**Kick-off: concealed indoor unit for ducted split air conditioning**

Our installers are losing hotel and flat refurbishments because we have nothing that hides above a lowered hall ceiling. We need the indoor half of a ducted split system: it draws room air in at the rear, cools or heats it, and blows it into a duct at the front. We plan on 20,000 a year, at a works cost of no more than 160 euros.

**Room.** The void is 255 mm high. Everything, pipe ends included, must fit within 1,000 mm across and 700 mm front to back. The two pipe joints, the drain and the mains terminals must all be reached through one 500 mm square hatch.

**Hanging.** Two people lift it, so 25 kg at most. It hangs level on four M10 rods, already in place, with 30 mm washers. The hanging points must hold 770 N in all.

**Performance.** 3.5 kW of cooling with the refrigerant evaporating at 7 °C, and 700 m³/h of air against 40 Pa of duct resistance. Fan speed is set from a remote receiver, supplied separately. Rooms below are bedrooms, so motor hum must not reach the ceiling.

**Connections.**
- Refrigerant: R410A, 41.5 bar maximum. Site pipes are 6.35 mm (liquid) and 9.52 mm (gas), with 45 degree flares to SAE J513. The outdoor unit holds compressor and expansion valve.
- Drain: gravity only, to a hose that fits 26 mm pipe (VP20). Nothing may drip or sweat onto the ceiling.
- Electricity: 230 V, 50 Hz, from the outdoor unit, with one signal core and an earth.

**Standards.** IEC 60335-2-40 for safety, with the fan out of a finger's reach from the open rear; EN 55014-1 for radio interference.

Please come back with a layout, the main sizes and an honest list of what still needs testing.

The designer's answer:

**What the void allows**

Height rules everything. I set the casing at 230 mm, which leaves 25 mm of the void for lifting the unit onto its rods and levelling it. The body is 750 mm wide and 440 mm deep, so that pipe tails, hangers and an electrical box can stand outside it and still stay within 1,000 by 700 mm.

The air comes first. 700 m³/h is 0.194 m³/s. One blower wheel with an inlet at each end would be cheapest. Even if I spent all 255 mm of height and scaled the inlets to 129 mm, two of them would pass air at 0.194 / 0.0261 = 7.4 m/s. That is 33 Pa of velocity pressure, most of what the duct needs. Two wheels on one motor give four inlets. At 116 mm bore the speed falls to 4.6 m/s, or 13 Pa. So I take two wheels, 140 mm over the blades and 156 mm long, on a double-ended shaft.

Next, which side of the coil the blowers sit. If they drew air through it, the pan would be below room pressure, and air coming up the drain would hold the water back unless there were a trap. There is no height for one under the unit. Blowing through the coil puts the pan above room pressure, so the air helps the water out. A steel partition 215 mm behind the front separates the two sides, and the blowers discharge through openings in it.

**Coil, and the corner beside it**

The coil stands upright, with two staggered rows of six tubes. Its 278 fins are 207 mm high and 55 mm deep, giving about 5.8 m² of surface. Above the pan the face is 582 by about 175 mm, so air meets it at 1.9 m/s, slow enough that I don't expect it to carry drops off the fins. A leaning coil would add face, but would drip from its underside.

The coil sits left of centre, and the blower is centred behind it. That leaves some 119 mm at the right for return bends and pipes, and puts every connection at one corner. The pipes leave through the front and turn down and outward at 52 degrees. Their tails are 84 and 168 mm in front of the casing, leaving about 56 mm between the two nuts for spanners. The drain leaves at the right end, with the terminals behind it. An electrical box inside the casing would need the casing opened overhead, so it goes outside, on the right end.

The hairpins are 10 mm copper with a 0.9 mm wall. Their 8.2 mm bore takes 8 mm return bends directly, with no swaging. At 41.5 bar the hoop stress is 4.15 × 10 / (2 × 0.9) = 23 MPa. On the outside of the bend the wall thins to about 0.7 mm, which makes it 30 MPa; soft copper yields at roughly 40 or more. The narrowest passage is the liquid pipe, at 4.4 mm.

I drew the fins flat. Louvres would move more heat, but they resist the air more, and the fan has little speed in hand. This costs more cooling than the brief allows, as the check shows.

**Turning the air**

A capacitor-run four-pole motor of 60 W, capped at 1,300 rpm, drives the wheels. An electronically commutated motor would save power, but the 160 euros decides for the plain one. A triac on the board varies its speed. Rubber rings on the motor's bosses sit in a 2 mm steel cradle under two straps, so no rigid metal joins motor to casing; the frame therefore has its own earth lead.

The wheels are glass-filled polypropylene, moulded round steel hubs because plastic alone would creep under a set screw. The polypropylene scrolls split at the shaft. The upper halves screw to the partition, and the lower halves come off from below, so the blower can be lowered out without disturbing the coil.

**Keeping water off the ceiling**

The polystyrene pan lies under the whole coil, its bends and all bare pipe; the pipe insulation starts over the pan. The floor falls 4 mm towards the stub. A folded steel pan would need sealed corners and a joined stub, while one moulding has neither. A foam shell under the pan, and linings on top, ends and pipe cover, keep most cold faces away from room air. The front's left stile and the band over the supply opening have no lining in the model yet, and need one.

**Making it**

At 20,000 a year, dedicated press tools for 750 mm panels are hard to pay for. The casing is 0.8 mm galvanised sheet, blanked and folded, with bends 1.25 thicknesses inside and gaps at the corners. The partition is 1.5 mm because blower and coil hang on it. Hangers, tube sheets, cradle and terminal plate are small or numerous enough for progressive dies. Pan, scrolls and wheels are injection moulded with draft, and one pair of scroll moulds serves both blowers. Unions and nuts are forged brass, then machined. I buy the motor, transformer, capacitor, terminal block, sensors, grommets, pipe insulation and screws.

**Building it upside down**

Ends, top and partition are spot welded, lined and laid on their top. The coil is laced, expanded, brazed and leak tested apart, then lowered in and screwed through the partition. Pipe cover, pan, foam shell and pan cover follow; the pan tilts 5 degrees to pass its stub through the end. Then come the upper scrolls, the complete blower, the lower scrolls and the suction cover. The wired electrical box goes on last, with the rear guard and the covers.

**Check against the brief**

- Height: met, 230 mm.
- Plan: met, about 890 mm across, from the left hangers to the sensor lead that loops round the box, and 626 mm front to back.
- Hatch: met. Joints, drain, terminals and their cover's screw lie within about 410 mm.
- Mass: met, 21.5 kg.
- Hanging: to be tested. The hangers themselves aren't yet shown to hold: each takes 193 N if the load is shared evenly. With the washer against the lip the lever is 35 mm, and the 62 by 2 mm section sees 193 × 35 / 41.3 = 164 MPa. DX51D has no guaranteed yield strength, and if two opposite rods carry everything, the stress doubles. The hangers need thicker sheet or a grade with a guaranteed yield, sized for that case. The spot welds and the 0.8 mm end panels behind them need a proof test.
- Cooling: missed. I estimate 3.1 kW at 7 °C with flat fins. Reaching 3.5 kW there needs louvred fins, and the coil must get them. What they add, and whether the fan still drives 700 m³/h through them below its cap, has to be worked out and then tested.
- Airflow: to be tested. With flat fins I estimate about 1,250 rpm for 780 m³/h at 41 Pa, close to the 1,300 rpm cap.
- Remote speed setting and motor hum: to be tested.
- Pressure: met by calculation, 30 MPa at the worst bend; every coil is leak tested.
- Flares: met, 7/16-20 and 5/8-18 UNF with 45 degree cones.
- Drain: met. The stub is 26.5 mm outside at the pan, and mould draft leaves it 25.7 to 26.2 mm where it stands out, within 0.3 mm of the 26 mm pipe. Begun at 26 mm, it would be up to 0.8 mm too thin for the hose. The bore is at least 19.6 mm. Its lowest point is about 1 mm above the pan floor, so a film of water stays behind.
- Dripping and sweating: to be tested in humid air, once the bare front faces are lined. The unions and flare nuts are bare, so the installer must lag them.
- Supply: met, with 230 V, signal and earth terminals.
- Finger guard: met, with 10 mm slots against a 12 mm test finger. The rest of the safety standard is to be tested.
- Radio interference: to be tested. The board has no mains choke and may need one.
- Cost: not costed, so the 160 euros isn't shown to be kept; a priced parts list, with labour and tooling, has to settle it before release. The plain motor, folded panels and shared scroll moulds serve it.
- Volume: the processes are chosen for 20,000 a year.

The model below still has flat fins, 2 mm DX51D hangers and bare front faces, all of which must be changed before its release.

design.py (build123d, millimetres) builds the pieces and their assembly, and ends with product, the parts list, where each made piece names the folder of its shop programs. Its other words: bodies: what moves as one, the first standing still; joins: how the copies of a body hold; joints: a tree, each at 0 in the pose drawn; flexible: thin and springy; cables: drawn only; order: each copy with the way it comes from, and how far; show: about six seconds of the product at work; stands: false if it is held, hung or bolted down; mounted: what a wall, door or bench holds; in_place: wound, tied or threaded where it sits; yearly: how many are made in a year; spec: the ratings, loads, sizes and flows of such a product; turn: leaves its place by turning. Part 1 of 2:

FILE: design.py
"""Ducted split air conditioner, indoor unit: two blowers push room air through a finned coil and out at the front."""
from math import cos, radians, sin, sqrt, tan

from build123d import *

# Casing. Its pieces share one origin: the middle of the lower front edge.
WIDTH, DEPTH, HEIGHT = 750, 440, 230
T, T1, T2, DECK_T = 0.8, 1, 2, 1.5  # sheet: panels; box and straps; brackets; partition
BEND = 1.25  # inside radius, in thicknesses
SET, SET1, SET2, DECK_SET = ((1 + BEND) * t for t in (T, T1, T2, DECK_T))  # from an outer face to where its bend ends
END = WIDTH / 2
INNER = END - T
FLAT = INNER - SET
FLANGE, TUCK, CORNER = 15, 30, 3  # welded flanges, flanges of the bottom covers, room at their corners
OPEN_L, OPEN_R, BAND, OPEN_TOP = -327, 254, 48, 207  # supply opening
LIP, REVEAL = 6, 25
RIM = 25  # round the return opening at the rear
GUARD_SLOT, GUARD_PITCH, GUARD_SLOTS = (10, 30), (13, 32.5), (53, 5)  # too narrow for a finger
DECK = 215  # partition, at the seam of the underside
BACK = DECK + DECK_T
COVER_Z, COVER_STEP, COVER_TOP, COVER_NECK, COVER_Y = 55, 120, 210, 18, 109
HATCH_Y, HATCH_Z, EAR_Y, EAR_TOP = (28, 84), (64, 117), (90, 110), 92  # behind the pipe cover
LEAD_Y, LEAD_Z, LEAD_D = 61, 113, 7
HANGER_Y, HANGER_Z, HANGER_W, HANGER_OUT, HANGER_LIP = (55, 403), 151, 62, 50, 8
HANGER_LEG = 45
ROD_OUT, ROD_SLOT, ROD_TRAVEL = 28, 12, 34  # slot for an M10 hanger rod
FOAM, TOP_FOAM = 5, 8  # linings
GRIP = 0.97  # bore of a soft piece, as a share of what it grips
PILOT = 3
CLEAR, SNUG = 5, 4.5  # their clearance holes in sheet, and in moulded and bought parts
WASHER = 0.6
CLINCH = {3: 4.2, 4: 5.4, 5: 6.4}  # holes for self-clinching standoffs and nuts

# Drain
STUB_Y, STUB_Z, STUB_OUT = 59, 22, 25
STUB_D, STUB_BORE = 26.5, 20  # at the pan; mould draft brings the part outside to VP20 pipe's 26
PAN_X, PAN_Y, PAN_TOP, PAN_FLOOR, PAN_FALL, PAN_WALL = 363, (12, 204), 46, 8.5, 4, 2.5

# Coil: two staggered rows of tubes in one circuit
TUBE_D, THIN_D = 10, 6
TUBE_WALL, TUBE_PITCH, TUBES_HIGH = 0.9, 32, 6
LINK_D, LINK_WALL, SOCKET, NIPPLE = 8, 0.9, 8, 20  # return bends and nipples sit in the tube ends
FIN, FIN_PITCH, FINS, FIN_Z = 0.15, 2.1, 278, 17
ROW_PITCH = TUBE_PITCH * sin(radians(60))
COIL_Y, GAS_Z, LIQUID_Z, PIPE_X = 66, 206, 177, 328
FIN_X = OPEN_L - T
SHEET_X = (FIN_X, OPEN_R + T)  # inner faces of the tube sheets
HAIRPIN_X, TUBE_END = OPEN_L - 7, OPEN_R + 12
CEILING = HEIGHT - T - FOAM  # top of fins and tube sheets, which squeeze the lining to this
ROWS = [[(COIL_Y + row * ROW_PITCH, GAS_Z - (k + row / 2) * TUBE_PITCH) for k in range(TUBES_HIGH)] for row in (0, 1)]
HAIRPINS = [row[k:k + 2] for row in ROWS for k in range(0, TUBES_HIGH, 2)]
LINKS = [row[k:k + 2] for row in ROWS for k in range(1, TUBES_HIGH - 1, 2)] + [[row[-1] for row in ROWS]]
PROBE_D, PROBE_L = 6, 25  # coil sensor, clipped to the end of a tube half way round the circuit
PROBE = (SHEET_X[1] + 2, COIL_Y - (TUBE_D + PROBE_D) / 2, ROWS[0][4][1])

# Pipe tails. Threads and cones are SAE J513 45 degree flares: 5/8-18 UNF for gas (42 N m), 7/16-20 UNF for liquid (18 N m).
TAIL_ANGLE, SLEEVE, PIPE_BEND = 52, 10, 20
TAIL = Vector(cos(radians(TAIL_ANGLE)), 0, -sin(radians(TAIL_ANGLE)))
GAS = dict(z=GAS_Z, d=TUBE_D, wall=TUBE_WALL, out=168, radius=45, drop=68, socket=10.2, bore=7, ring=18, hexagon=26, square=21,
           steps=(6, 19, 28, 39, 48, 60, 64), thread=15.88, pitch=1.411, nose=13.6, tap_drill=14.5, hole=9.7, nut=35)
LIQUID = dict(z=LIQUID_Z, d=THIN_D, wall=0.8, out=84, radius=28, drop=55, socket=6.2, bore=4.5, ring=14, hexagon=22, square=17,
              steps=(5, 15, 23, 32, 39, 49, 52.5), thread=11.11, pitch=1.27, nose=9.2, tap_drill=9.9, hole=6.5, nut=28)
UNION_SOCKET, UNION_LAND, NUT_THREAD = 10, 0.4, 9
COLLAR_D, COLLAR_L, COLLAR_NECK, COLLAR_FLANGE = 37, 24, 34, 40

# Blower
FAN_X, FAN_Z, FAN_SPAN = -36, 103, 180
WHEEL_R, WHEEL_L, WHEEL_RIM, DISC = 70, 156, 3.5, 2.5
BLADES, BLADE_IN, BLADE_BEND, BLADE_TURN, BLADE_ROOT, BLADE_TIP = 28, 57, 14.5, 60, 2.6, 1.2
SHAFT_D, SHAFT_FLAT, HUB_D, HUB_NECK, HUB_GRIP, HUB_L, SET_SCREW_Z = 12, 5, 25, 20, 8, 24, 16
SCROLL_W, SCROLL_WALL, SCROLL_FRONT, SCROLL_PLATE, SCROLL_REAR, SCROLL_UNDER, SCROLL_OVER = 168, 2, 85, 2.5, 108, 93, 117
CROWN_Y, TONGUE_Y, TONGUE_Z, INLET_R, BELL = -12, -70, 38, 58, 9
LUG_X, LUG_Y, LUG, BOSS, EAR_X, EAR_Z = 93, (-72, 92), 2.5, 10, 98, (22, 95)
EAR_END, EAR_DRAFT = EAR_Z[1] + 10, 0.6
FAN_Y = BACK + SCROLL_FRONT
FANS = (FAN_X - FAN_SPAN, FAN_X + FAN_SPAN)
MOTOR_D, MOTOR_L, MOTOR_BOSS, RING_D, RING_L, RING_FLANGE = 100, 94, 30, 44, 21, 3
ARM_X = MOTOR_L / 2 + RING_FLANGE
STRAP_W, STRAP_X, STRAP_Y, STRAP_Z, STRAP_SQUEEZE = 14, 61.5, -5, 32, 1.2
LEAD_CLIPS, CLIP_DROP = [(x, 388, HEIGHT - T) for x in (FAN_X + 70, 300)], 7

# Electrical box
BOX_Y, BOX_Z, BOX_OUT = (186, 344), (32, 210), 75
BOX_X = END + BOX_OUT
BOX_MID = END + BOX_OUT / 2
EAR_L, EAR_H, BOX_EARS = 17, 19, (44.5, 197.5)
HOOD_Y, HOOD_Z, TAB_Y, TAB_Z = 138, 56, 203, (82, 175)  # terminal cover
HOOKS, HOOK_W, HOOK_L, HOOK_DROP = (75, 185), 12, 5, 4  # its hooks drop behind the end panel
HOOD_EAR = (223, 220)  # the screw that keeps it down, reached from the side
HOOD_REAR, HOOD_SHIFT, NOTCH_W, NOTCH_L = BOX_Y[0] - T1 - 0.5, HOOK_L + 1, 22, 10.5  # the notch lets the connecting cable in
FOOT_Y, FOOT_Z, FOOT_LIP = (256, 344), 13, 44
BOARD_W, BOARD_H, BOARD_T, BOARD_Y, BOARD_Z, STANDOFF = 130, 100, 1.6, 195, 104, 10
BOARD_HOLES = [(u, v) for u in (5, BOARD_W - 5) for v in (5, BOARD_H - 5)]
POLE, NEUTRAL = 7.62, 84  # pitch of the mains plugs, and the neutral track
PLUGS = {"J1": (18, NEUTRAL), "J2": (75, NEUTRAL), "J3": (112, NEUTRAL + POLE), "J4": (98, NEUTRAL + POLE),
         "J5": (16, 8), "J6": (108, 8), "J7": (94, 8), "J8": (112, 34), "J9": (70, 8)}  # pin 1 of each
BLOCK_Z, EARTH_Z, CLAMP_Z, CLAMP_SPAN = 145, 112, 84, 28  # on the terminal plate
TRANSFORMER, TRANSFORMER_SPAN, CAPACITOR = (292, 64), 60, (243, 55)
BUSH_HOLE, AIR_SENSOR = 14, (310, 120)

RIGHT, LEFT, REAR, FRONT, UP, DOWN = (1, 0, 0), (-1, 0, 0), (0, 1, 0), (0, -1, 0), (0, 0, 1), (0, 0, -1)
BASE = (Align.CENTER, Align.CENTER, Align.MIN)

# Screws: the way their heads face, and where they bear
FOOT_SCREWS = [(y, 20) for y in (272, 328)]
SCREWS = {
    "coil": (REAR, [(x, BACK, z) for x in (OPEN_L - 11, OPEN_R + 12) for z in (70, 200)]),
    "reveal": (LEFT, [(OPEN_R, 14, 130)]),
    "cover": (RIGHT, [(END + T, 100, 82)]),
    "pan side": (LEFT, [(-END, y, 20) for y in (35, 180)]),
    "pan rear": (REAR, [(x, BACK, 20) for x in (-340, FAN_X, 310)]),
    "scroll": (REAR, [(x + dx, BACK + SCROLL_PLATE + EAR_DRAFT * (1 - 2 * z / EAR_END), FAN_Z + z)
                      for x in FANS for dx in (-EAR_X, EAR_X) for z in EAR_Z]),
    "strap": (REAR, [(FAN_X + x, FAN_Y + STRAP_Y + T1, FAN_Z + z) for x in (-STRAP_X, STRAP_X) for z in (-STRAP_Z, STRAP_Z)]),
    "clip": (REAR, [(AIR_SENSOR[0], BACK + 2, AIR_SENSOR[1])]),
    "suction side": (LEFT, [(-END, y, z) for y, z in FOOT_SCREWS]),
    "suction rear": (REAR, [(x, DEPTH, 14) for x in (13 - END, END - 13)]),
    "guard": (REAR, [(x, DEPTH, z) for x in (13 - END, END - 13) for z in (55, HEIGHT - 55)]),
    "foot": (RIGHT, [(END + T2, y, z) for y, z in FOOT_SCREWS]),
    "box": (RIGHT, [(END + T1, y, 92) for y in (245, 318)]),
    "transformer": (RIGHT, [(END + T1 + 1, TRANSFORMER[0] + s * TRANSFORMER_SPAN / 2, TRANSFORMER[1]) for s in (-1, 1)]),
    "capacitor": (RIGHT, [(END + T1 + 2, *CAPACITOR)]),
    "plate": (FRONT, [(END + 9, BOX_Y[0] - T1, z) for z in BOX_EARS]),
    "lid ear": (FRONT, [(BOX_X - 9, BOX_Y[0] - T, BOX_EARS[0])]),
    "lid": (RIGHT, [(BOX_X, BOX_Y[1] - 8, 74)]),
    "hood": (RIGHT, [(END + T, *HOOD_EAR)]),
}
LUG_SCREWS = [(x + dx, FAN_Y + y, FAN_Z - LUG) for x in FANS for dx in (-LUG_X, LUG_X) for y in LUG_Y]
CLAMP_SCREWS = [(BOX_MID + s * CLAMP_SPAN / 2, BOX_Y[0] - 5, CLAMP_Z) for s in (-1, 1)]
CRADLE_SCREWS = [(FAN_X + x, BACK + T2, FAN_Z + z) for x in (-30, 30) for z in (-60, 60)]
STANDOFFS = [(END, BOARD_Y + u, BOARD_Z + v) for u, v in BOARD_HOLES]
EARTHS = [((BOX_MID, BOX_Y[0], EARTH_Z), FRONT, T1), ((FAN_X, BACK, 192), REAR, DECK_T)]  # for the supply, and for the motor
# Grommets: from the casing straight into the box, for the receiver's lead, for the coil sensor's, and from the terminals
BUSHES = [((END, 331, 170), RIGHT), ((BOX_MID, BOX_Y[1] - T1, 185), REAR), ((BOX_MID, BOX_Y[1] - T1, 64), REAR), ((BOX_MID, BOX_Y[0], 185), REAR)]


def seat(point, way, across=None):
    return Location(Plane(point, x_dir=across, z_dir=way))


def fold(axis, points, start, end, t=T, tip=0, radii=None):
    """A strip of sheet along one face's corner points, from start to end on the axis. The metal lies to the right
    of the way (left if t is negative); tip rounds the two corners of its last end."""
    plane = {"x": Plane.YZ.offset(start), "y": Plane.XZ.offset(-end), "z": Plane.XY.offset(start)}[axis]
    corners = [Vector(p) for p in points]
    sides = [(b - a).normalized().cross(Vector(UP)) for a, b in zip(corners, corners[1:])]
    middle = [p + (a + b) / (1 + a.dot(b)) * t / 2 for p, a, b in zip(corners, sides[:1] + sides, sides + sides[-1:])]
    with BuildPart() as strip:
        with BuildSketch(plane):
            with BuildLine():
                FilletPolyline(middle, radius=radii or (BEND + 0.5) * abs(t)) if len(middle) > 2 else Line(middle)
            trace(line_width=abs(t))
        extrude(amount=end - start, dir=plane.z_dir)
        if tip:
            last = strip.faces().sort_by_distance(plane.offset((end - start) / 2).from_local_coords(middle[-1]))[0]
            fillet(last.edges().sort_by(SortBy.LENGTH)[:2], tip)
    return strip.part


def slab(x, y, z, mode=Mode.ADD):
    with Locations((min(x), min(y), min(z))):
        Box(*(abs(b - a) for a, b in (x, y, z)), align=Align.MIN, mode=mode)


def pierce(way, points, d):
    with Locations([seat(p, way) for p in points]):
        Cylinder(d / 2, 10, mode=Mode.SUBTRACT)


def screw_holes(d, *groups):
    for group in groups:
        pierce(*SCREWS[group], d)


def slot(point, way, along, length, width, depth=10):
    with BuildSketch(Plane(point, x_dir=along, z_dir=way)) as outline:
        SlotOverall(length, width)
    extrude(outline.sketch, depth / 2, both=True, mode=Mode.SUBTRACT)


# ---- Casing

def make_top_panel():
    """Top, with the band over the supply opening and its left stile."""
    with BuildPart() as part:
        add(fold("x", [(0, OPEN_TOP + SET), (0, HEIGHT), (DEPTH, HEIGHT), (DEPTH, HEIGHT - RIM)], -FLAT, FLAT))
        add(fold("y", [(-INNER, HEIGHT - FLANGE), (-INNER, HEIGHT), (INNER, HEIGHT), (INNER, HEIGHT - FLANGE)], CORNER, DEPTH - CORNER))
        add(fold("x", [(LIP, OPEN_TOP), (0, OPEN_TOP), (0, HEIGHT - FLANGE)], OPEN_L + 1, OPEN_R - 1))
        add(fold("z", [(OPEN_L, REVEAL), (OPEN_L, 0), (-FLAT, 0)], BAND, OPEN_TOP - LIP - 2))
        slab((-FLAT, OPEN_L - SET), (0, T), (BAND, HEIGHT - FLANGE))
        pierce(FRONT, [(PIPE_X, 0, GAS_Z)], COLLAR_NECK)
        screw_holes(CLEAR, "hood")
    return part.part


def end_panel(side):
    """Its flanges are spot welded behind the top panel's bands; the hangers reach out through slots."""
    with BuildPart() as part:
        outline = [(END - FLANGE, T), (END, T), (END, DEPTH - T), (END - RIM, DEPTH - T)]
        add(fold("z", [(side * x, y) for x, y in outline], SET, HEIGHT - SET, -side * T))
        slab((side * INNER, side * END), (T + SET, DEPTH - T - SET), (0, HEIGHT))
        for y in HANGER_Y:
            slab((side * FLAT, side * END), (y - HANGER_W / 2 - 0.3, y + HANGER_W / 2 + 0.3), (HANGER_Z - T2 - 0.2, HANGER_Z + HANGER_LIP - T2 + 0.4), Mode.SUBTRACT)
        screw_holes(PILOT, "suction rear", "guard")
    return part.part


def make_left_end():
    with BuildPart() as part:
        add(end_panel(-1))
        screw_holes(CLEAR, "pan side", "suction side")
    return part.part


def make_right_end():
    with BuildPart() as part:
        add(end_panel(1))
        slab((FLAT, END), HATCH_Y, HATCH_Z, Mode.SUBTRACT)
        for z in HOOKS:
            slot((END, HOOD_Y + T / 2, z + HOOK_DROP / 2), RIGHT, UP, HOOK_W + HOOK_DROP + 1.2, T + 1.2)
        pierce(RIGHT, [(END, STUB_Y, STUB_Z)], STUB_D + 1.5)
        pierce(RIGHT, [BUSHES[0][0]], BUSH_HOLE + 7)
        screw_holes(CLEAR, "cover", "foot")
        screw_holes(CLEAR + 1, "transformer", "capacitor")
        screw_holes(PILOT, "box", "hood")
    return part.part


def make_partition():
    """Parts the suction side from the coil, and carries blower and coil"""
    with BuildPart() as part:
        add(fold("x", [(DECK, 1), (DECK, HEIGHT - T), (DECK + FLANGE, HEIGHT - T)], DECK_SET - INNER, INNER - DECK_SET, DECK_T))
        add(fold("z", [(INNER, DECK + FLANGE), (INNER, DECK), (-INNER, DECK), (-INNER, DECK + FLANGE)], TUCK + CORNER, HEIGHT - FLANGE - CORNER, DECK_T))
        for x in FANS:
            slab((x - SCROLL_W / 2, x + SCROLL_W / 2), (DECK, BACK), (FAN_Z + TONGUE_Z, FAN_Z + SCROLL_OVER + 1), Mode.SUBTRACT)
        screw_holes(CLEAR, "coil", "pan rear")
        screw_holes(PILOT, "scroll", "clip")
        pierce(REAR, CRADLE_SCREWS, CLINCH[5])
        pierce(REAR, [EARTHS[1][0]], CLINCH[4])
    return part.part


def bottom_flanges(front, rear):
    return fold("y", [(INNER, TUCK), (INNER, 0), (-INNER, 0), (-INNER, TUCK)], front + CORNER, rear - CORNER)


def make_pan_cover():
    """The underside below the coil, and the lower band of the front."""
    with BuildPart() as part:
        add(fold("x", [(DECK, TUCK), (DECK, 0), (0, 0), (0, BAND - 0.2)], -FLAT, FLAT))
        add(bottom_flanges(0, DECK))
        slab((INNER - T, INNER), EAR_Y, (TUCK, EAR_TOP))
        slot((INNER, STUB_Y, STUB_Z + STUB_D / 2), RIGHT, UP, 2 * STUB_D + 2, STUB_D + 2)
        screw_holes(PILOT, "pan side", "pan rear", "cover")
    return part.part


def make_suction_cover():
    with BuildPart() as part:
        add(fold("x", [(DEPTH, RIM), (DEPTH, 0), (BACK, 0), (BACK, 12)], -FLAT, FLAT))
        add(bottom_flanges(BACK, DEPTH))
        screw_holes(PILOT, "suction side", "foot")
        screw_holes(CLEAR, "suction rear")
    return part.part


def make_return_guard():
    """Keeps fingers from the wheels; the installer's filter and duct go over it"""
    low, high, span = RIM + 1, HEIGHT - RIM - 1, END - RIM - 1
    with BuildPart() as part:
        add(fold("x", [(DEPTH - FLANGE, high), (DEPTH, high), (DEPTH, low), (DEPTH - FLANGE, low)], -span, span))
        slab((-FLAT, FLAT), (DEPTH - T, DEPTH), (low + SET, high - SET))
        with BuildSketch(Plane((0, DEPTH, HEIGHT / 2), x_dir=RIGHT, z_dir=FRONT)):
            with GridLocations(*GUARD_PITCH, *GUARD_SLOTS):
                SlotOverall(*GUARD_SLOT[::-1], rotation=90)
        extrude(amount=T, mode=Mode.SUBTRACT)
        screw_holes(CLEAR, "guard")
    return part.part


def make_pipe_cover():
    """Wraps the front right corner; closes the collar's notch and the hatch of the coil sensor."""
    with BuildPart() as part:
        add(fold("z", [(END + T, COVER_NECK), (END + T, -T), (OPEN_R + SET, -T)], COVER_Z, COVER_TOP))
        add(fold("z", [(OPEN_R + FLANGE, -T), (OPEN_R, -T), (OPEN_R, REVEAL)], COVER_Z, OPEN_TOP - 1))
        slab((END, END + T), (COVER_NECK, COVER_Y), (COVER_Z, COVER_STEP))
        slot((PIPE_X, 0, COVER_TOP), FRONT, UP, 2 * (COVER_TOP - LIQUID_Z) + COLLAR_NECK, COLLAR_NECK)
        slot((END, LEAD_Y, COVER_STEP), RIGHT, UP, 2 * (COVER_STEP - LEAD_Z) + LEAD_D + 1, LEAD_D + 1)
        screw_holes(CLEAR, "cover", "reveal")
    return part.part


def make_hanger():
    """The lips keep the rod's washer from sliding off; the leg is spot welded inside the end panel."""
    with BuildPart() as part:
        add(fold("y", [(HANGER_OUT - T2, -HANGER_LIP), (HANGER_OUT - T2, -T2), (-T - T2, -T2), (-T - T2, HANGER_LEG)], -HANGER_W / 2, HANGER_W / 2, T2))
        slot((ROD_OUT, 0, 0), UP, REAR, ROD_TRAVEL, ROD_SLOT + 2)
        slab((ROD_OUT, HANGER_OUT), (-ROD_SLOT / 2, ROD_SLOT / 2), (-HANGER_LIP, 0), Mode.SUBTRACT)
    return part.part


def make_top_lining():
    """Keeps the cold side from sweating, and seals the top of the fins"""
    with BuildPart() as part:
        slab((T - INNER + 1, INNER - T - 1), (FOAM, DECK), (HEIGHT - T - TOP_FOAM, HEIGHT - T))
    return part.part


def end_lining(side):
    """Cut out for the hanger's leg, and on the right for the hatch and what holds the covers"""
    with BuildPart() as part:
        faces = (side * INNER, side * (INNER - FOAM))
        slab(faces, (CORNER, DECK), (PAN_TOP, HEIGHT - FLANGE))
        slab(faces, (HANGER_Y[0] - HANGER_W / 2, HANGER_Y[0] + HANGER_W / 2), (HANGER_Z - T2, HANGER_Z + HANGER_LEG), Mode.SUBTRACT)
        if side > 0:
            slab(faces, HATCH_Y, HATCH_Z, Mode.SUBTRACT)
            for z in HOOKS:
                slot((INNER, HOOD_Y + T / 2, z), RIGHT, UP, HOOK_W + 2 * HOOK_DROP + FOAM, FOAM)
            slab(faces, (EAR_Y[0] - 1, EAR_Y[1] + 1), (PAN_TOP, EAR_TOP + 1), Mode.SUBTRACT)
    return part.part


def make_left_lining():
    return end_lining(-1)


def make_right_lining():
    return end_lining(1)


def make_cover_lining():
    """Also closes the gap between pipe cover and lower band"""
    with BuildPart() as part:
        slab((OPEN_R + CORNER, END - FLANGE - 1), (0, FOAM), (BAND, OPEN_TOP))
        slot((PIPE_X, 0, OPEN_TOP), FRONT, UP, 2 * (OPEN_TOP - LIQUID_Z) + COLLAR_FLANGE, COLLAR_FLANGE)
    return part.part


# ---- Drain

def pan_form(inset=0):
    """The pan's outside, or with an inset its inside: the floor falls toward the stub."""
    with BuildPart() as part:
        with BuildSketch(Plane.XY.offset(PAN_TOP)):
            with Locations((0, sum(PAN_Y) / 2)):
                RectangleRounded(2 * (PAN_X - inset), PAN_Y[1] - PAN_Y[0] - 2 * inset, 10 - inset)
        extrude(amount=-PAN_TOP, taper=2)
        split(bisect_by=Plane((PAN_X, 0, PAN_FLOOR + inset), z_dir=(PAN_FALL, 0, 2 * PAN_X)))
        fillet(part.faces().sort_by(Axis.Z)[0].edges(), 3 - inset)
    return part.part


def make_drain_pan():
    with BuildPart() as part:
        add(pan_form())
        with Locations(seat((END + STUB_OUT, STUB_Y, STUB_Z), LEFT)):
            length = END + STUB_OUT - PAN_X + PAN_WALL
            Cone(STUB_D / 2 - 0.4, STUB_D / 2, length, align=BASE)
            Cone(STUB_BORE / 2 + 0.2, STUB_BORE / 2 - 0.2, length + PAN_WALL, align=BASE, mode=Mode.SUBTRACT)
        add(pan_form(PAN_WALL), mode=Mode.SUBTRACT)
        chamfer(part.faces().sort_by(Axis.X)[-1].outer_wire().edges(), 1)
    return part.part


def shell_form():
    with BuildPart() as part:
        with BuildSketch(Plane.XY.offset(PAN_TOP)):
            with Locations((0, DECK / 2)):
                RectangleRounded(2 * (INNER - T), DECK - 2 * T - 1.6, 5)
        extrude(amount=T - PAN_TOP, taper=1.5)
    return part.part

def make_pan_shell():
    """Round the pan, grooved for the screws' tips."""
    with BuildPart() as part:
        add(shell_form())
        add(pan_form(), mode=Mode.SUBTRACT)
        with BuildSketch(Plane.YZ.offset(PAN_X - 8)):
            with Locations((STUB_Y, STUB_Z - STUB_D / 2)):
                Trapezoid(STUB_D + 4, PAN_TOP - STUB_Z + STUB_D / 2, 88, rotation=180, align=(Align.CENTER, Align.MAX))
        extrude(amount=END - PAN_X + 8, mode=Mode.SUBTRACT)
        with Locations([(x, y, z - 5) for group in ("pan side", "pan rear") for x, y, z in SCREWS[group][1]]):
            Cone(8.5, 9, PAN_TOP - 15, align=BASE, mode=Mode.SUBTRACT)
    return part.part


# ---- Coil

def tube(points, radii, d, bore):
    with BuildPart() as part:
        with BuildLine() as path:
            FilletPolyline(points, radius=radii)
        with BuildSketch(Plane(points[0], z_dir=Vector(points[1]) - Vector(points[0]))):
            Circle(d / 2)
            Circle(bore / 2, mode=Mode.SUBTRACT)
        sweep(path=path.wire())
    return part.part


def u_tube(leg, d, wall):
    """Legs along x, ending at x = 0, one tube pitch apart in y."""
    with BuildPart() as part:
        with BuildLine() as path:
            first = Line((0, 0), (leg, 0))
            turn = JernArc(first @ 1, first % 1, TUBE_PITCH / 2, 180)
            Line(turn @ 1, (0, TUBE_PITCH))
        with BuildSketch(Plane.YZ):
            Circle(d / 2)
            Circle(d / 2 - wall, mode=Mode.SUBTRACT)
        sweep(path=path.wire())
    return part.part


def make_hairpin():
    return u_tube(TUBE_END - HAIRPIN_X, TUBE_D, TUBE_WALL)


def make_return_bend():
    return u_tube(2 * SOCKET, LINK_D, LINK_WALL)


def make_nipple():
    """Joins a pipe to the coil"""
    with BuildPart() as part:
        Cylinder(LINK_D / 2, NIPPLE, align=BASE)
        Hole(LINK_D / 2 - LINK_WALL)
    return part.part


FIN_OUTLINE = ((COIL_Y - ROW_PITCH / 2, COIL_Y + 1.5 * ROW_PITCH), (FIN_Z, CEILING))


def make_fin_pack():
    """Plates stacked along z; their collars set the pitch and grip the tubes."""
    length = (FINS - 1) * FIN_PITCH + FIN
    with BuildPart() as plate:
        slab(*FIN_OUTLINE, (0, FIN))
    with BuildPart() as part:
        with Locations(ROWS[0] + ROWS[1]):
            Cylinder(TUBE_D / 2 + FIN, length, align=BASE)
        add([plate.solid().moved(Pos(0, 0, k * FIN_PITCH)) for k in range(FINS)], clean=False)
        with Locations(ROWS[0] + ROWS[1]):
            Cylinder(TUBE_D / 2, length, align=BASE, mode=Mode.SUBTRACT)
    return part.part


def tube_sheet(x, side):
    """Hangs the coil on the partition, walls the air in, and holds the pan down"""
    with BuildPart() as part:
        add(fold("z", [(x, CORNER), (x, DECK), (x + side * 20, DECK)], PAN_TOP, CEILING, side * T))
        slab((x, x + side * T), (PAN_Y[0] + 8, PAN_Y[1] - 8), (FIN_Z, PAN_TOP))
        pierce(RIGHT, [(x, y, z) for y, z in ROWS[0] + ROWS[1]], TUBE_D)
        screw_holes(PILOT, "coil", "reveal")
    return part.part


def make_left_tube_sheet():
    return tube_sheet(SHEET_X[0], -1)


def make_right_tube_sheet():
    return tube_sheet(SHEET_X[1], 1)


def tail(line, length):
    """The corner where a pipe turns down, and a point so far along its tail."""
    corner = Vector(PIPE_X, -line["out"], line["z"])
    return [corner, corner + TAIL * length]


def pipe_path(line):
    """Corner points from the nipple to the union, and the radii between."""
    y, z = ROWS[line is LIQUID][0]
    inside = [Vector(TUBE_END + NIPPLE - 2 * SOCKET, y, z), Vector(PIPE_X, y, z)] + [Vector(PIPE_X, 25, LIQUID_Z)] * (line is LIQUID)
    return inside + tail(line, line["drop"] + UNION_SOCKET), [PIPE_BEND] * (len(inside) - 1) + [line["radius"]]


def make_gas_pipe():
    return tube(*pipe_path(GAS), GAS["d"], GAS["d"] - 2 * GAS["wall"])


def make_liquid_pipe():
    return tube(*pipe_path(LIQUID), LIQUID["d"], LIQUID["d"] - 2 * LIQUID["wall"])


def make_sleeve(line):
    """Begins over the pan, so that all bare pipe drips into it."""
    return tube([Vector(PIPE_X, PAN_Y[0] + FOAM, line["z"]), *tail(line, line["drop"])], line["radius"], line["d"] + 2 * SLEEVE, GRIP * line["d"])


def union_profile(line):
    """The turned outline as (radius, z), from the brazing socket to the 45 degree cone. The necks carry the nut's torque: they keep the thread's size."""
    ring, hex_end, square, square_end, _, nose, cone = line["steps"]
    crest, root, tip = line["thread"] / 2, line["nose"] / 2, line["bore"] / 2 + UNION_LAND
    flats, corners = line["hexagon"] / 2, line["hexagon"] / sqrt(3)
    return [(line["ring"] / 2, 0), (line["ring"] / 2, ring), (flats - 0.5, ring), (corners, ring + 1.5), (corners, hex_end - 1.5), (flats - 0.5, hex_end),
            (crest, hex_end), (crest, square), (corners, square), (corners, square_end), (crest, square_end),
            (crest, nose - crest + root), (root, nose), (root, cone), (tip, cone + root - tip)]


def union(line):
    profile, (ring, hex_end, square, square_end, *_) = union_profile(line), line["steps"]
    with BuildPart() as part:
        with BuildSketch(Plane.XZ):
            Polygon((0, 0), *profile, (0, profile[-1][1]), align=None)
        revolve(axis=Axis.Z)
        for z0, z1, flats, sides in ((ring, hex_end, line["hexagon"], 6), (square, square_end, line["square"], 4)):
            with BuildSketch(Plane.XY.offset(z0)):
                Circle(line["hexagon"])
                RegularPolygon(flats / 2, sides, major_radius=False, mode=Mode.SUBTRACT)
            extrude(amount=z1 - z0, mode=Mode.SUBTRACT)
        Hole(line["bore"] / 2)
        Cylinder(line["socket"] / 2, UNION_SOCKET, align=BASE, mode=Mode.SUBTRACT)
    return part.part


def nut_bore(line):
    """The inside as (radius, z) from the mouth: thread, run-out, 45 degree seat, pipe hole."""
    crest, core, hole, root = (line[k] / 2 for k in ("thread", "tap_drill", "hole", "nose"))
    cone = NUT_THREAD + line["steps"][6] - line["steps"][5] - core + root
    return [(crest, 0), (crest, NUT_THREAD), (core, NUT_THREAD), (core, cone), (hole, cone + core - hole), (hole, line["nut"])]


def nut_outline(line):
    flats, corners = line["hexagon"] / 2 - 0.5, line["hexagon"] / sqrt(3)
    return [(flats, 0), (corners, corners - flats), (corners, line["nut"] - corners + flats), (flats, line["nut"])]


def flare_nut(line):
    with BuildPart() as part:
        with BuildSketch(Plane.XZ):
            Polygon(*nut_outline(line), *nut_bore(line)[::-1], align=None)
        revolve(axis=Axis.Z)
        with BuildSketch():
            RegularPolygon(line["hexagon"] / 2, 6, major_radius=False)
        extrude(amount=line["nut"], mode=Mode.INTERSECT)
    return part.part


def make_gas_union():
    return union(GAS)


def make_liquid_union():
    return union(LIQUID)


def make_gas_nut():
    return flare_nut(GAS)


def make_liquid_nut():
    return flare_nut(LIQUID)


LOBE = (GAS_Z - LIQUID_Z) / 2


def collar_bore():
    with BuildSketch() as outline:
        for line, y in ((GAS, LOBE), (LIQUID, -LOBE)):
            with Locations((0, y)):
                Circle(line["d"] / 2 + SLEEVE)
        Rectangle(12, 2 * LOBE)
    return outline.sketch


def make_collar():
    """A figure of eight round both sleeves, z outward; its groove sits in the band and the pipe cover.
    A knife cut down its left side, to open it round the pipes, is left out"""
    with BuildPart() as part:
        with Locations((0, LOBE, T), (0, -LOBE, T)):
            Cylinder(COLLAR_D / 2, COLLAR_L, align=BASE)
        fillet(part.edges().filter_by(Axis.Z).filter_by_position(Axis.Y, -1, 1), 5)
        for z, length, d in ((-T, 2 * T, COLLAR_NECK), (-T - 3, 3, COLLAR_FLANGE)):
            with BuildSketch(Plane.XY.offset(z)):
                SlotCenterToCenter(2 * LOBE, d, rotation=90)
            extrude(amount=length)
        extrude(collar_bore(), 2 * COLLAR_L, both=True, mode=Mode.SUBTRACT)
    return part.part


# ---- Blower

def make_fan_wheel():
    """Forward-curved blades on both sides of a disc, moulded round the hub."""
    half = WHEEL_L / 2
    with BuildPart() as blade:
        for z, thickness in ((-half, BLADE_TIP), (0, BLADE_ROOT), (half, BLADE_TIP)):
            with BuildSketch(Plane.XY.offset(z)):
                with BuildLine(mode=Mode.PRIVATE):
                    arc = JernArc((BLADE_IN, 0), (1, 0), BLADE_BEND, BLADE_TURN)
                SlotArc(arc, thickness)
        loft(ruled=True)
        Cylinder(WHEEL_R, WHEEL_L, mode=Mode.INTERSECT)
    with BuildPart() as part:
        rim, boss = WHEEL_R + WHEEL_RIM, HUB_D / 2 + 1
        with BuildSketch(Plane.XZ):
            Polygon((HUB_NECK / 2, 0), (rim + 1, 0), (rim + 1, 1), (WHEEL_R, DISC / 2), (boss + 1, DISC / 2), (boss, 3), (boss - 0.3, HUB_GRIP), (HUB_NECK / 2, HUB_GRIP), align=None)
            Polygon((WHEEL_R, half - 2.5), (rim, half - 2.3), (rim, half), (WHEEL_R, half), align=None)
            mirror(about=Plane.XZ)
        revolve(axis=Axis.Z)
        add(make_hub(), mode=Mode.SUBTRACT)
        with PolarLocations(0, BLADES, start_angle=-9.3):  # a gap faces the set screw
            add(blade.part)
    return part.part


def make_hub():
    """The knurled neck stands in the wheel's mould."""
    with BuildPart() as part:
        Cylinder(HUB_NECK / 2, 2 * HUB_GRIP)
        with Locations((0, 0, HUB_GRIP)):
            Cylinder(HUB_D / 2, HUB_L - HUB_GRIP, align=BASE)
        fillet(part.edges().filter_by(GeomType.CIRCLE).group_by(Axis.Z)[1].sort_by(SortBy.RADIUS)[0], 0.4)
        Hole(SHAFT_D / 2)
        with Locations(seat((0, 0, SET_SCREW_Z), RIGHT)):
            Cylinder(3, HUB_D, align=BASE, mode=Mode.SUBTRACT)  # M6
    return part.part


def scroll_form(upper, grow=0):
    """The air space of a scroll half about the shaft (x), or with grow its outside. The sides lean 1 degree."""
    front, rear = SCROLL_PLATE - SCROLL_FRONT, SCROLL_REAR + grow
    with BuildPart() as part:
        with BuildSketch(Plane.YZ):
            with BuildLine():
                if upper:
                    crown = SCROLL_OVER + grow
                    roof = Line((-SCROLL_FRONT, crown + 1), (CROWN_Y, crown))
                    TangentArc(roof @ 1, (rear, 0), tangent=roof % 1)
                    tongue = [(-SCROLL_FRONT, TONGUE_Z), (TONGUE_Y, TONGUE_Z + 0.5), (TONGUE_Y, TONGUE_Z - 1.5), (front + 0.5, TONGUE_Z - 3), (front, 0)]
                    Polyline(roof @ 0, *([(-SCROLL_FRONT, 0)] if grow else tongue), (rear, 0))
                else:
                    SagittaArc((rear, 0), (front - grow, 0), SCROLL_UNDER + grow)
                    Line((rear, 0), (front - grow, 0))
            make_face()
        extrude(amount=SCROLL_W, both=True)
        with BuildSketch(Plane.XZ):
            Trapezoid(SCROLL_W + 2 * grow, 2 * SCROLL_OVER, 89, rotation=0 if upper else 180, align=(Align.CENTER, Align.MIN))
        extrude(amount=2 * SCROLL_REAR, both=True, mode=Mode.INTERSECT)
        fillet(part.edges().filter_by(GeomType.ELLIPSE), 2 + grow)
    return part.part


def inlet_form(grow=0):
    """Both bell mouths and the bore between them, or with grow their outside."""
    x, flare = SCROLL_W / 2 + 0.5, radians(60)
    crest = (x + BELL * sin(flare), INLET_R + BELL * (1 - cos(flare)))
    with BuildPart() as part:
        with BuildSketch():
            with BuildLine():
                bell = JernArc((x, INLET_R + grow), (1, 0), BELL - grow, 60)
                Polyline(bell @ 0, (0, INLET_R + grow), (0, 0), (crest[0], 0), *[crest] * bool(grow), bell @ 1)
            make_face()
            mirror(about=Plane.YZ)
        revolve(axis=Axis.X)
    return part.part


def scroll_half(upper):
    way = 1 if upper else -1
    with BuildPart() as part:
        add(inlet_form(SCROLL_WALL))
        split(bisect_by=Plane.XY, keep=Keep.TOP if upper else Keep.BOTTOM)
        add(scroll_form(upper, SCROLL_WALL))
        with BuildSketch():
            with Locations([(0, y) for y in LUG_Y]):
                SlotCenterToCenter(2 * LUG_X, 12)
        extrude(amount=way * LUG)
        lugs = [(x, y) for x in (-LUG_X, LUG_X) for y in LUG_Y]
        if upper:
            with Locations(lugs):
                Cone(4.2, 4, BOSS, align=BASE)
            with BuildSketch(Plane.YZ):  # ears for the partition
                back = SCROLL_PLATE - SCROLL_FRONT
                Polygon((-SCROLL_FRONT, 0), (back + EAR_DRAFT, 0), (back - EAR_DRAFT, EAR_END), (-SCROLL_FRONT, EAR_END), align=None)
            extrude(amount=EAR_X + 7, both=True)
            pierce(REAR, [(x, -SCROLL_FRONT, z) for x in (-EAR_X, EAR_X) for z in EAR_Z], SNUG)
        with Locations(lugs):
            Cylinder((PILOT if upper else SNUG) / 2, 2 * BOSS, mode=Mode.SUBTRACT)
        add([scroll_form(upper), inlet_form()], mode=Mode.SUBTRACT)
    return part.part


def make_upper_scroll():
    return scroll_half(True)


def make_lower_scroll():
    return scroll_half(False)


def make_motor_cradle():
    """About the shaft (x): a base on the partition, and two arms with seats for the rubber rings."""
    base, arm, edge = -SCROLL_FRONT, ARM_X + T2, RING_D / 2 + 1
    with BuildPart() as part:
        add(fold("z", [(arm, STRAP_Y - SET2), (arm, base), (-arm, base), (-arm, STRAP_Y - SET2)], -STRAP_Z - 10, STRAP_Z + 10, T2))
        slab((SET2 - arm, arm - SET2), (base, base + T2), (-70, 70))
        for side in (-1, 1):
            for z in ((edge, STRAP_Z + 10), (-STRAP_Z - 10, -edge)):
                add(fold("z", [(side * ARM_X, base / 2), (side * ARM_X, STRAP_Y), (side * (STRAP_X + STRAP_W / 2), STRAP_Y)], *z, side * T2))
        pierce(RIGHT, [(-ARM_X, 0, 0), (ARM_X, 0, 0)], RING_D)
        pierce(REAR, [(x, STRAP_Y, z) for x in (-STRAP_X, STRAP_X) for z in (-STRAP_Z, STRAP_Z)], PILOT + 0.2)
        pierce(REAR, [Vector(p) - (FAN_X, FAN_Y, FAN_Z) for p in CRADLE_SCREWS], 5.5)
    return part.part


def make_motor_strap():
    """Squeezes a rubber ring into its seat."""
    r, crown, foot, tight = RING_D / 2, RING_D / 2 - STRAP_SQUEEZE, STRAP_Z + 8, (BEND + 0.5) * T1
    with BuildPart() as part:
        add(fold("x", [(STRAP_Y, -foot), (STRAP_Y, -r), (crown, -r), (crown, r), (STRAP_Y, r), (STRAP_Y, foot)], -STRAP_W / 2, STRAP_W / 2, T1, radii=[tight, r - 1, r - 1, tight]))
        pierce(REAR, [(0, STRAP_Y, z) for z in (-STRAP_Z, STRAP_Z)], CLEAR)
    return part.part


def make_motor_ring():
    with BuildPart() as part:
        Cylinder(RING_D / 2 + 3, RING_FLANGE, align=BASE)
        Cylinder(RING_D / 2, RING_L, align=BASE)
        Hole(GRIP * MOTOR_BOSS / 2)
    return part.part


# ---- Electrical box

def make_electrical_box():
    (front, rear), (low, high) = BOX_Y, BOX_Z
    with BuildPart() as part:
        add(fold("y", [(BOX_X - SET, low), (END, low), (END, high), (BOX_X - SET, high)], front - T1 + SET1, rear - SET1, T1))
        add(fold("z", [(END, rear - FLANGE), (END, rear), (BOX_X - T, rear), (BOX_X - T, rear - FLANGE)], low + CORNER, high - CORNER, T1))
        for z in BOX_EARS:
            add(fold("z", [(END, front + FLANGE), (END, front - T1), (END + EAR_L, front - T1)], z - EAR_H / 2, z + EAR_H / 2, -T1, tip=5))
        screw_holes(CLEAR, "box", "plate")
        screw_holes(PILOT, "transformer", "capacitor", "lid")
        pierce(RIGHT, STANDOFFS, CLINCH[3])
        for point, way in BUSHES[:3]:
            pierce(way, [point], BUSH_HOLE)
    return part.part


def make_terminal_plate():
    """The box's front end; carries terminal block, earth screw and cord clamp."""
    front, (low, high) = BOX_Y[0], BOX_Z
    with BuildPart() as part:
        add(fold("z", [(BOX_X - T, front + 12), (BOX_X - T, front), (BOX_MID, front)], low + CORNER, high - CORNER, T1))
        slab((END + SET1, BOX_X - T - SET1), (front, front + T1), BOX_Z)
        screw_holes(PILOT, "plate", "lid ear")
        pierce(FRONT, [(x, front, z) for x, _, z in CLAMP_SCREWS] + [(BOX_MID, front, BLOCK_Z)], PILOT)
        pierce(FRONT, [EARTHS[0][0]], CLINCH[4])
        pierce(FRONT, [BUSHES[3][0]], BUSH_HOLE)
    return part.part


def make_box_lid():
    (front, rear), (low, high) = BOX_Y, BOX_Z
    with BuildPart() as part:
        add(fold("y", [(BOX_X - FLANGE, high + T), (BOX_X, high + T), (BOX_X, low)], TAB_Y + CORNER, rear))
        slab((BOX_X - T, BOX_X), (front - T + SET, rear), (low, high + T - SET))
        add(fold("z", [(BOX_X, TAB_Y), (BOX_X, front - T), (BOX_X - EAR_L, front - T)], BOX_EARS[0] - EAR_H / 2, BOX_EARS[0] + EAR_H / 2, tip=5))
        screw_holes(CLEAR, "lid", "lid ear")
    return part.part


def notch(grow, z0, z1):
    """The way in for the connecting cable, wide enough for the cover to be unhooked beside it."""
    with BuildPart() as part:
        with BuildSketch(Plane.XY.offset(HOOD_Z + z0)):
            with Locations((BOX_MID - HOOD_SHIFT / 2, HOOD_REAR)):
                RectangleRounded(NOTCH_W + 2 * grow, 2 * (NOTCH_L + grow), 4 + grow)
        extrude(amount=z1 - z0)
        split(bisect_by=Plane.XZ.offset(-HOOD_REAR))
    return part.part


def make_terminal_cover():
    """Its tongue laps over the lid."""
    face, top, wall, rear = BOX_X + T, BOX_Z[1] + T, END + 0.5, HOOD_REAR
    with BuildPart() as part:
        add(fold("y", [(wall, top), (face, top), (face, HOOD_Z), (wall, HOOD_Z)], HOOD_Y + SET, rear))
        add(fold("z", [(face, rear), (face, HOOD_Y), (wall, HOOD_Y)], HOOD_Z + SET, top - SET))
        add(fold("z", [(face, rear - FLANGE), (face, TAB_Y)], *TAB_Z, -T, tip=3))
        ear = (HOOD_EAR[0] - EAR_H / 2, HOOD_EAR[0] + EAR_H / 2)
        slab((END + SET, BOX_MID), (rear, ear[1]), (top - T, top))
        add(fold("y", [(BOX_MID, top - T), (END, top - T), (END, HOOD_EAR[1] + 6)], *ear, tip=3))
        for z in HOOKS:
            slab((END - HOOK_L, wall), (HOOD_Y, HOOD_Y + T), (z - HOOK_W / 2, z + HOOK_W / 2))
            slab((END - HOOK_L, INNER - 0.5), (HOOD_Y, HOOD_Y + T), (z - HOOK_W / 2 - HOOK_DROP, z))
        add(notch(0, 0, T), mode=Mode.SUBTRACT)
        screw_holes(CLEAR, "hood")
    return part.part


def make_box_foot():
    """Spot welded under the box."""
    with BuildPart() as part:
        lip = BOX_X + BEND * T2
        add(fold("y", [(lip, FOOT_LIP), (lip, BOX_Z[0]), (END, BOX_Z[0]), (END, FOOT_Z)], *FOOT_Y, -T2, tip=2))
        screw_holes(CLEAR, "foot")
    return part.part


def make_main_board():
    """Upright in the box, on four standoffs"""
    with BuildPart() as part:
        Box(BOARD_W, BOARD_H, BOARD_T, align=Align.MIN)
        with Locations(BOARD_HOLES):
            Hole(1.6)
    return part.part


# ---- Bought parts

def turned(*steps, bore=0):
    """Cylinders (diameter, from z, to z) in a row."""
    with BuildPart() as part:
        for d, z0, z1 in steps:
            with Locations((0, 0, z0)):
                Cylinder(d / 2, z1 - z0, align=BASE)
        if bore:
            Hole(bore / 2)
    return part.part


def make_screw(d, length, head, height, point=0):
    """Pan head with a cross recess; a tapping screw has a point."""
    with BuildPart() as part:
        with BuildSketch(Plane.XZ):
            tip = (0.1 * d, -length) if point else (0.38 * d, -length)
            Polygon((0, -length), tip, (d / 2, (point or 0.12 * d) - length), (d / 2, 0), (head / 2, 0), (head / 2, height / 2), (head / 3, height), (0, height), align=None)
        revolve(axis=Axis.Z)
        with Locations((0, 0, height)):
            for angle in (0, 90):
                Box(head / 2, d / 5, height, rotation=(0, 0, angle), mode=Mode.SUBTRACT)
    return part.part


def make_set_screw():
    with BuildPart() as part:
        add(turned((6, -8, 0)))
        chamfer(part.edges().sort_by(Axis.Z)[0], 0.6)
        with BuildSketch():
            RegularPolygon(1.5, 6, major_radius=False)
        extrude(amount=-3, mode=Mode.SUBTRACT)
    return part.part


def make_motor():
    half = MOTOR_L / 2
    return turned((MOTOR_D, 6 - half, half - 6), (MOTOR_D - 25, -half, half), (MOTOR_BOSS, -half - RING_L, half + RING_L), bore=SHAFT_D)


def make_motor_shaft():
    end = FAN_SPAN + HUB_L + 4
    with BuildPart() as part:
        Cylinder(SHAFT_D / 2 - 0.015, 2 * end)
        for side in (-1, 1):
            slab((SHAFT_FLAT, SHAFT_D), (-SHAFT_D, SHAFT_D), (side * (end - 60), side * end), Mode.SUBTRACT)
    return part.part

def make_transformer():
    with BuildPart() as part:
        Box(TRANSFORMER_SPAN + 10, 16, 1, align=BASE)
        Box(43, 22, 36, align=BASE)
        slab((-14, 14), (-20, 20), (6, 31))
        with GridLocations(TRANSFORMER_SPAN, 0, 2, 1):
            Hole(SNUG / 2)
    return part.part


def make_capacitor():
    with BuildPart() as part:
        Box(14, 11, 2, align=BASE)
        Hole(SNUG / 2)
        slab((-44, -7), (-7, 7), (0, 26))
        for x in (-36, -15):
            slab((x - 2.4, x + 2.4), (-0.4, 0.4), (26, 34))
    return part.part


def make_terminal_block():
    with BuildPart() as part:
        Box(48, 30, 24, align=BASE)
        with Locations((0, 0, 24)):
            CounterBoreHole(SNUG / 2, 4.5, 8)
            with GridLocations(16, 19, 3, 2):
                Hole(3, 5)
    return part.part


def make_cord_clamp():
    with BuildPart() as part:
        Box(CLAMP_SPAN + 12, 12, 5, align=BASE)
        Box(17, 12, 11, align=BASE)
        with Locations(seat((0, 0, 2), REAR)):
            Cylinder(5.5, 12, mode=Mode.SUBTRACT)
        with GridLocations(CLAMP_SPAN, 0, 2, 1):
            Hole(SNUG / 2)
    return part.part


def make_probe_clip():
    """A spring band round probe and tube, open behind the tube."""
    apart = (PROBE_D + TUBE_D) / 2
    with BuildPart() as part:
        with BuildSketch():
            for grow, mode in ((0.3, Mode.ADD), (-0.1, Mode.SUBTRACT)):
                Circle(PROBE_D / 2 + grow, mode=mode)
                with Locations((apart, 0)):
                    Circle(TUBE_D / 2 + grow, mode=mode)
                with Locations((apart / 2, 0)):
                    Rectangle(apart / 2, 4 + 2 * grow, mode=mode)
            with Locations((apart + TUBE_D / 2, 0)):
                Rectangle(5, TUBE_D, mode=Mode.SUBTRACT)
        extrude(amount=8)
    return part.part


def make_p_clip():
    with BuildPart() as part:
        slab((-5, 10), (-5, 5), (0, 2))
        Hole(SNUG / 2)
        with Locations(seat((10, 0, 3.5), REAR)):
            Cylinder(3.5, 10)
            Cylinder(2.5, 10, mode=Mode.SUBTRACT)
    return part.part


def make_lead_clip():
    with BuildPart() as part:
        Box(19, 19, 2, align=BASE)
        with Locations(seat((0, 0, CLIP_DROP), RIGHT)):
            Cylinder(6, 8)
            Cylinder(4.5, 8, mode=Mode.SUBTRACT)
    return part.part


def make_edge_guard():
    with BuildPart() as part:
        add([notch(2, -1, 0), notch(0, 0, T), notch(2, T, T + 1)])
        add(notch(-1, -1, T + 1), mode=Mode.SUBTRACT)
    return part.part


def in_coil(pair, x, way):
    """Where a U-tube lies that joins two tube places."""
    first, second = (Vector(x, y, z) for y, z in pair)
    return seat(first, Vector(way).cross(second - first), way)


def on_tail(line, z=0):
    return seat(tail(line, line["drop"] + z)[1], TAIL, REAR)


def on_shaft(x, way=RIGHT):
    return seat((x, FAN_Y, FAN_Z), way, DOWN)


def on_wall(y, z):
    return seat((END + T1, y, z), RIGHT, REAR)


def on_plate(z, out=0):
    return seat((BOX_MID, BOX_Y[0] - out, z), FRONT, RIGHT)


if __name__ == "__main__":
    hanger, hairpin, link, nipple = make_hanger(), make_hairpin(), make_return_bend(), make_nipple()
    wheel, hub, set_screw, upper, lower = make_fan_wheel(), make_hub(), make_set_screw(), make_upper_scroll(), make_lower_scroll()
    ring, strap = make_motor_ring(), make_motor_strap()
    screw, long_screw = make_screw(4, 8, 7.6, 3.3, 3.2), make_screw(4, 13, 7.6, 3.3, 3.2)
    m5_screw, m3_screw = make_screw(5, 8, 9.5, 3.7), make_screw(3, 6, 5.6, 2.4)
    m4_screw, m4_nut = make_screw(4, 8, 8, 3.1), turned((CLINCH[4], -0.9, 0), (7.9, 0, 2), bore=4)
    m4_washer, m5_washer, lead_clip = turned((8, 0, WASHER), bore=4.3), turned((10, 0, WASHER), bore=5.3), make_lead_clip()
    m5_nut, standoff = turned((CLINCH[5], -0.9, 0), (8.7, 0, 2), bore=5), turned((CLINCH[3], 0, STANDOFF), bore=3)
    bush = turned((19, -1.5, 0), (BUSH_HOLE, 0, T1), (19, T1, T1 + 1.5), bore=10)
    assembly = Compound(children=[
        Location() * make_top_panel(),  # Top panel-1
        Location() * make_left_end(),  # Left end-1
        Location() * make_right_end(),  # Right end-1
        Location() * make_partition(),  # Partition-1
        Location() * make_pan_cover(),  # Pan cover-1
        Location() * make_suction_cover(),  # Suction cover-1
        Location() * make_return_guard(),  # Return guard-1
        Location() * make_pipe_cover(),  # Pipe cover-1
        *[seat((s * END, y, HANGER_Z), UP, (s, 0, 0)) * hanger for s in (1, -1) for y in HANGER_Y],  # Hanger
        Location() * make_top_lining(),  # Top lining-1
        Location() * make_left_lining(),  # Left lining-1
        Location() * make_right_lining(),  # Right lining-1
        Location() * make_cover_lining(),  # Cover lining-1
        Location() * make_drain_pan(),  # Drain pan-1
        Location() * make_pan_shell(),  # Pan shell-1
        seat((FIN_X, 0, 0), RIGHT, REAR) * make_fin_pack(),  # Fin pack-1
        Location() * make_left_tube_sheet(),  # Left tube sheet-1
        Location() * make_right_tube_sheet(),  # Right tube sheet-1
        *[in_coil(pair, TUBE_END, LEFT) * hairpin for pair in HAIRPINS],  # Hairpin
        *[in_coil(pair, TUBE_END - SOCKET, RIGHT) * link for pair in LINKS],  # Return bend
        *[seat((TUBE_END - SOCKET, *row[0]), RIGHT) * nipple for row in ROWS],  # Nipple
        Location() * make_gas_pipe(),  # Gas pipe-1
        Location() * make_liquid_pipe(),  # Liquid pipe-1
        Location() * make_sleeve(GAS),  # Gas sleeve-1
        Location() * make_sleeve(LIQUID),  # Liquid sleeve-1
        seat((PIPE_X, 0, GAS_Z - LOBE), FRONT, RIGHT) * make_collar(),  # Collar-1
        on_tail(GAS) * make_gas_union(),  # Gas union-1
        on_tail(LIQUID) * make_liquid_union(),  # Liquid union-1
        on_tail(GAS, GAS["steps"][5] - NUT_THREAD) * make_gas_nut(),  # Gas flare nut-1
        on_tail(LIQUID, LIQUID["steps"][5] - NUT_THREAD) * make_liquid_nut(),  # Liquid flare nut-1
        seat(PROBE, RIGHT) * turned((PROBE_D, 0, PROBE_L)),  # Coil sensor-1
        seat(PROBE, RIGHT, REAR) * make_probe_clip(),  # Probe clip-1
        *[Pos(x, FAN_Y, FAN_Z) * upper for x in FANS],  # Upper scroll
        *[Pos(x, FAN_Y, FAN_Z) * lower for x in FANS],  # Lower scroll
        *[on_shaft(x) * wheel for x in FANS],  # Fan wheel
        *[on_shaft(x) * hub for x in FANS],  # Hub
        *[seat((x + SET_SCREW_Z, FAN_Y, FAN_Z - SHAFT_FLAT - 8), DOWN) * set_screw for x in FANS],  # Set screw
        on_shaft(FAN_X) * make_motor(),  # Motor-1
        on_shaft(FAN_X) * make_motor_shaft(),  # Motor shaft-1
        *[on_shaft(FAN_X + s * MOTOR_L / 2, (s, 0, 0)) * ring for s in (-1, 1)],  # Motor ring
        Pos(FAN_X, FAN_Y, FAN_Z) * make_motor_cradle(),  # Motor cradle-1
        *[Pos(FAN_X + x, FAN_Y, FAN_Z) * strap for x in (-STRAP_X, STRAP_X)],  # Motor strap
        *[seat((x, DECK, z), FRONT) * m5_nut for x, _, z in CRADLE_SCREWS],  # Cradle nut
        *[seat(p, REAR) * m5_washer for p in CRADLE_SCREWS],  # Cradle washer
        *[seat(p, REAR) * Pos(0, 0, WASHER) * m5_screw for p in CRADLE_SCREWS],  # Cradle screw
        *[seat(p, DOWN, RIGHT) * lead_clip for p in LEAD_CLIPS],  # Lead clip
        seat((AIR_SENSOR[0], BACK, AIR_SENSOR[1]), REAR, RIGHT) * make_p_clip(),  # Sensor clip-1
        Pos(AIR_SENSOR[0] + 10, BACK + 3.5, AIR_SENSOR[1]) * turned((5, -20, 10)),  # Air sensor-1
        Location() * make_electrical_box(),  # Electrical box-1
        Location() * make_terminal_plate(),  # Terminal plate-1
        Location() * make_box_lid(),  # Box lid-1
        Location() * make_terminal_cover(),  # Terminal cover-1
        Location() * make_edge_guard(),  # Edge guard-1
        Location() * make_box_foot(),  # Box foot-1
        *[seat(p, RIGHT) * standoff for p in STANDOFFS],  # Standoff
        seat((END + STANDOFF, BOARD_Y, BOARD_Z), RIGHT, REAR) * make_main_board(),  # Main board-1
        *[seat((END + STANDOFF + BOARD_T, y, z), RIGHT) * m3_screw for _, y, z in STANDOFFS],  # Board screw
        on_wall(*TRANSFORMER) * make_transformer(),  # Transformer-1
        on_wall(*CAPACITOR) * make_capacitor(),  # Run capacitor-1
        on_plate(BLOCK_Z) * make_terminal_block(),  # Terminal block-1
        on_plate(BLOCK_Z, 16) * make_screw(4, 22, 7.6, 3.3, 3.2),  # Block screw-1
        on_plate(CLAMP_Z) * make_cord_clamp(),  # Cord clamp-1
        *[seat(p, -Vector(way)) * Pos(0, 0, t) * m4_nut for p, way, t in EARTHS],  # Earth nut
        *[seat(p, way) * m4_washer for p, way, _ in EARTHS],  # Earth washer
        *[seat(p, way) * Pos(0, 0, WASHER) * m4_screw for p, way, _ in EARTHS],  # Earth screw
        *[seat(p, way) * bush for p, way in BUSHES],  # Grommet
        *[seat(p, way) * screw for way, points in SCREWS.values() for p in points],  # Screw
        *[seat(p, way) * long_screw for way, points in ((DOWN, LUG_SCREWS), (FRONT, CLAMP_SCREWS)) for p in points],  # Long screw
    ])


def many(name, count, first=1):
    return [f"{name}-{k}" for k in range(first, first + count)]


def put(names, way, travel):
    return {"put": [names] if isinstance(names, str) else names, "from": list(way), "travel": travel}


def drive(*groups):
    """A step for each group of tapping screws."""
    owners = [group for group, (_, points) in SCREWS.items() for _ in points]
    return [put([f"Screw-{k}" for k, owner in enumerate(owners, 1) if owner == group], SCREWS[group][0], 12) for group in groups]


def made(material, finish, *names, **more):
    return {name: {"folder": name.lower().replace(" ", "_"), "material": material, "finish": finish, **more} for name in names}
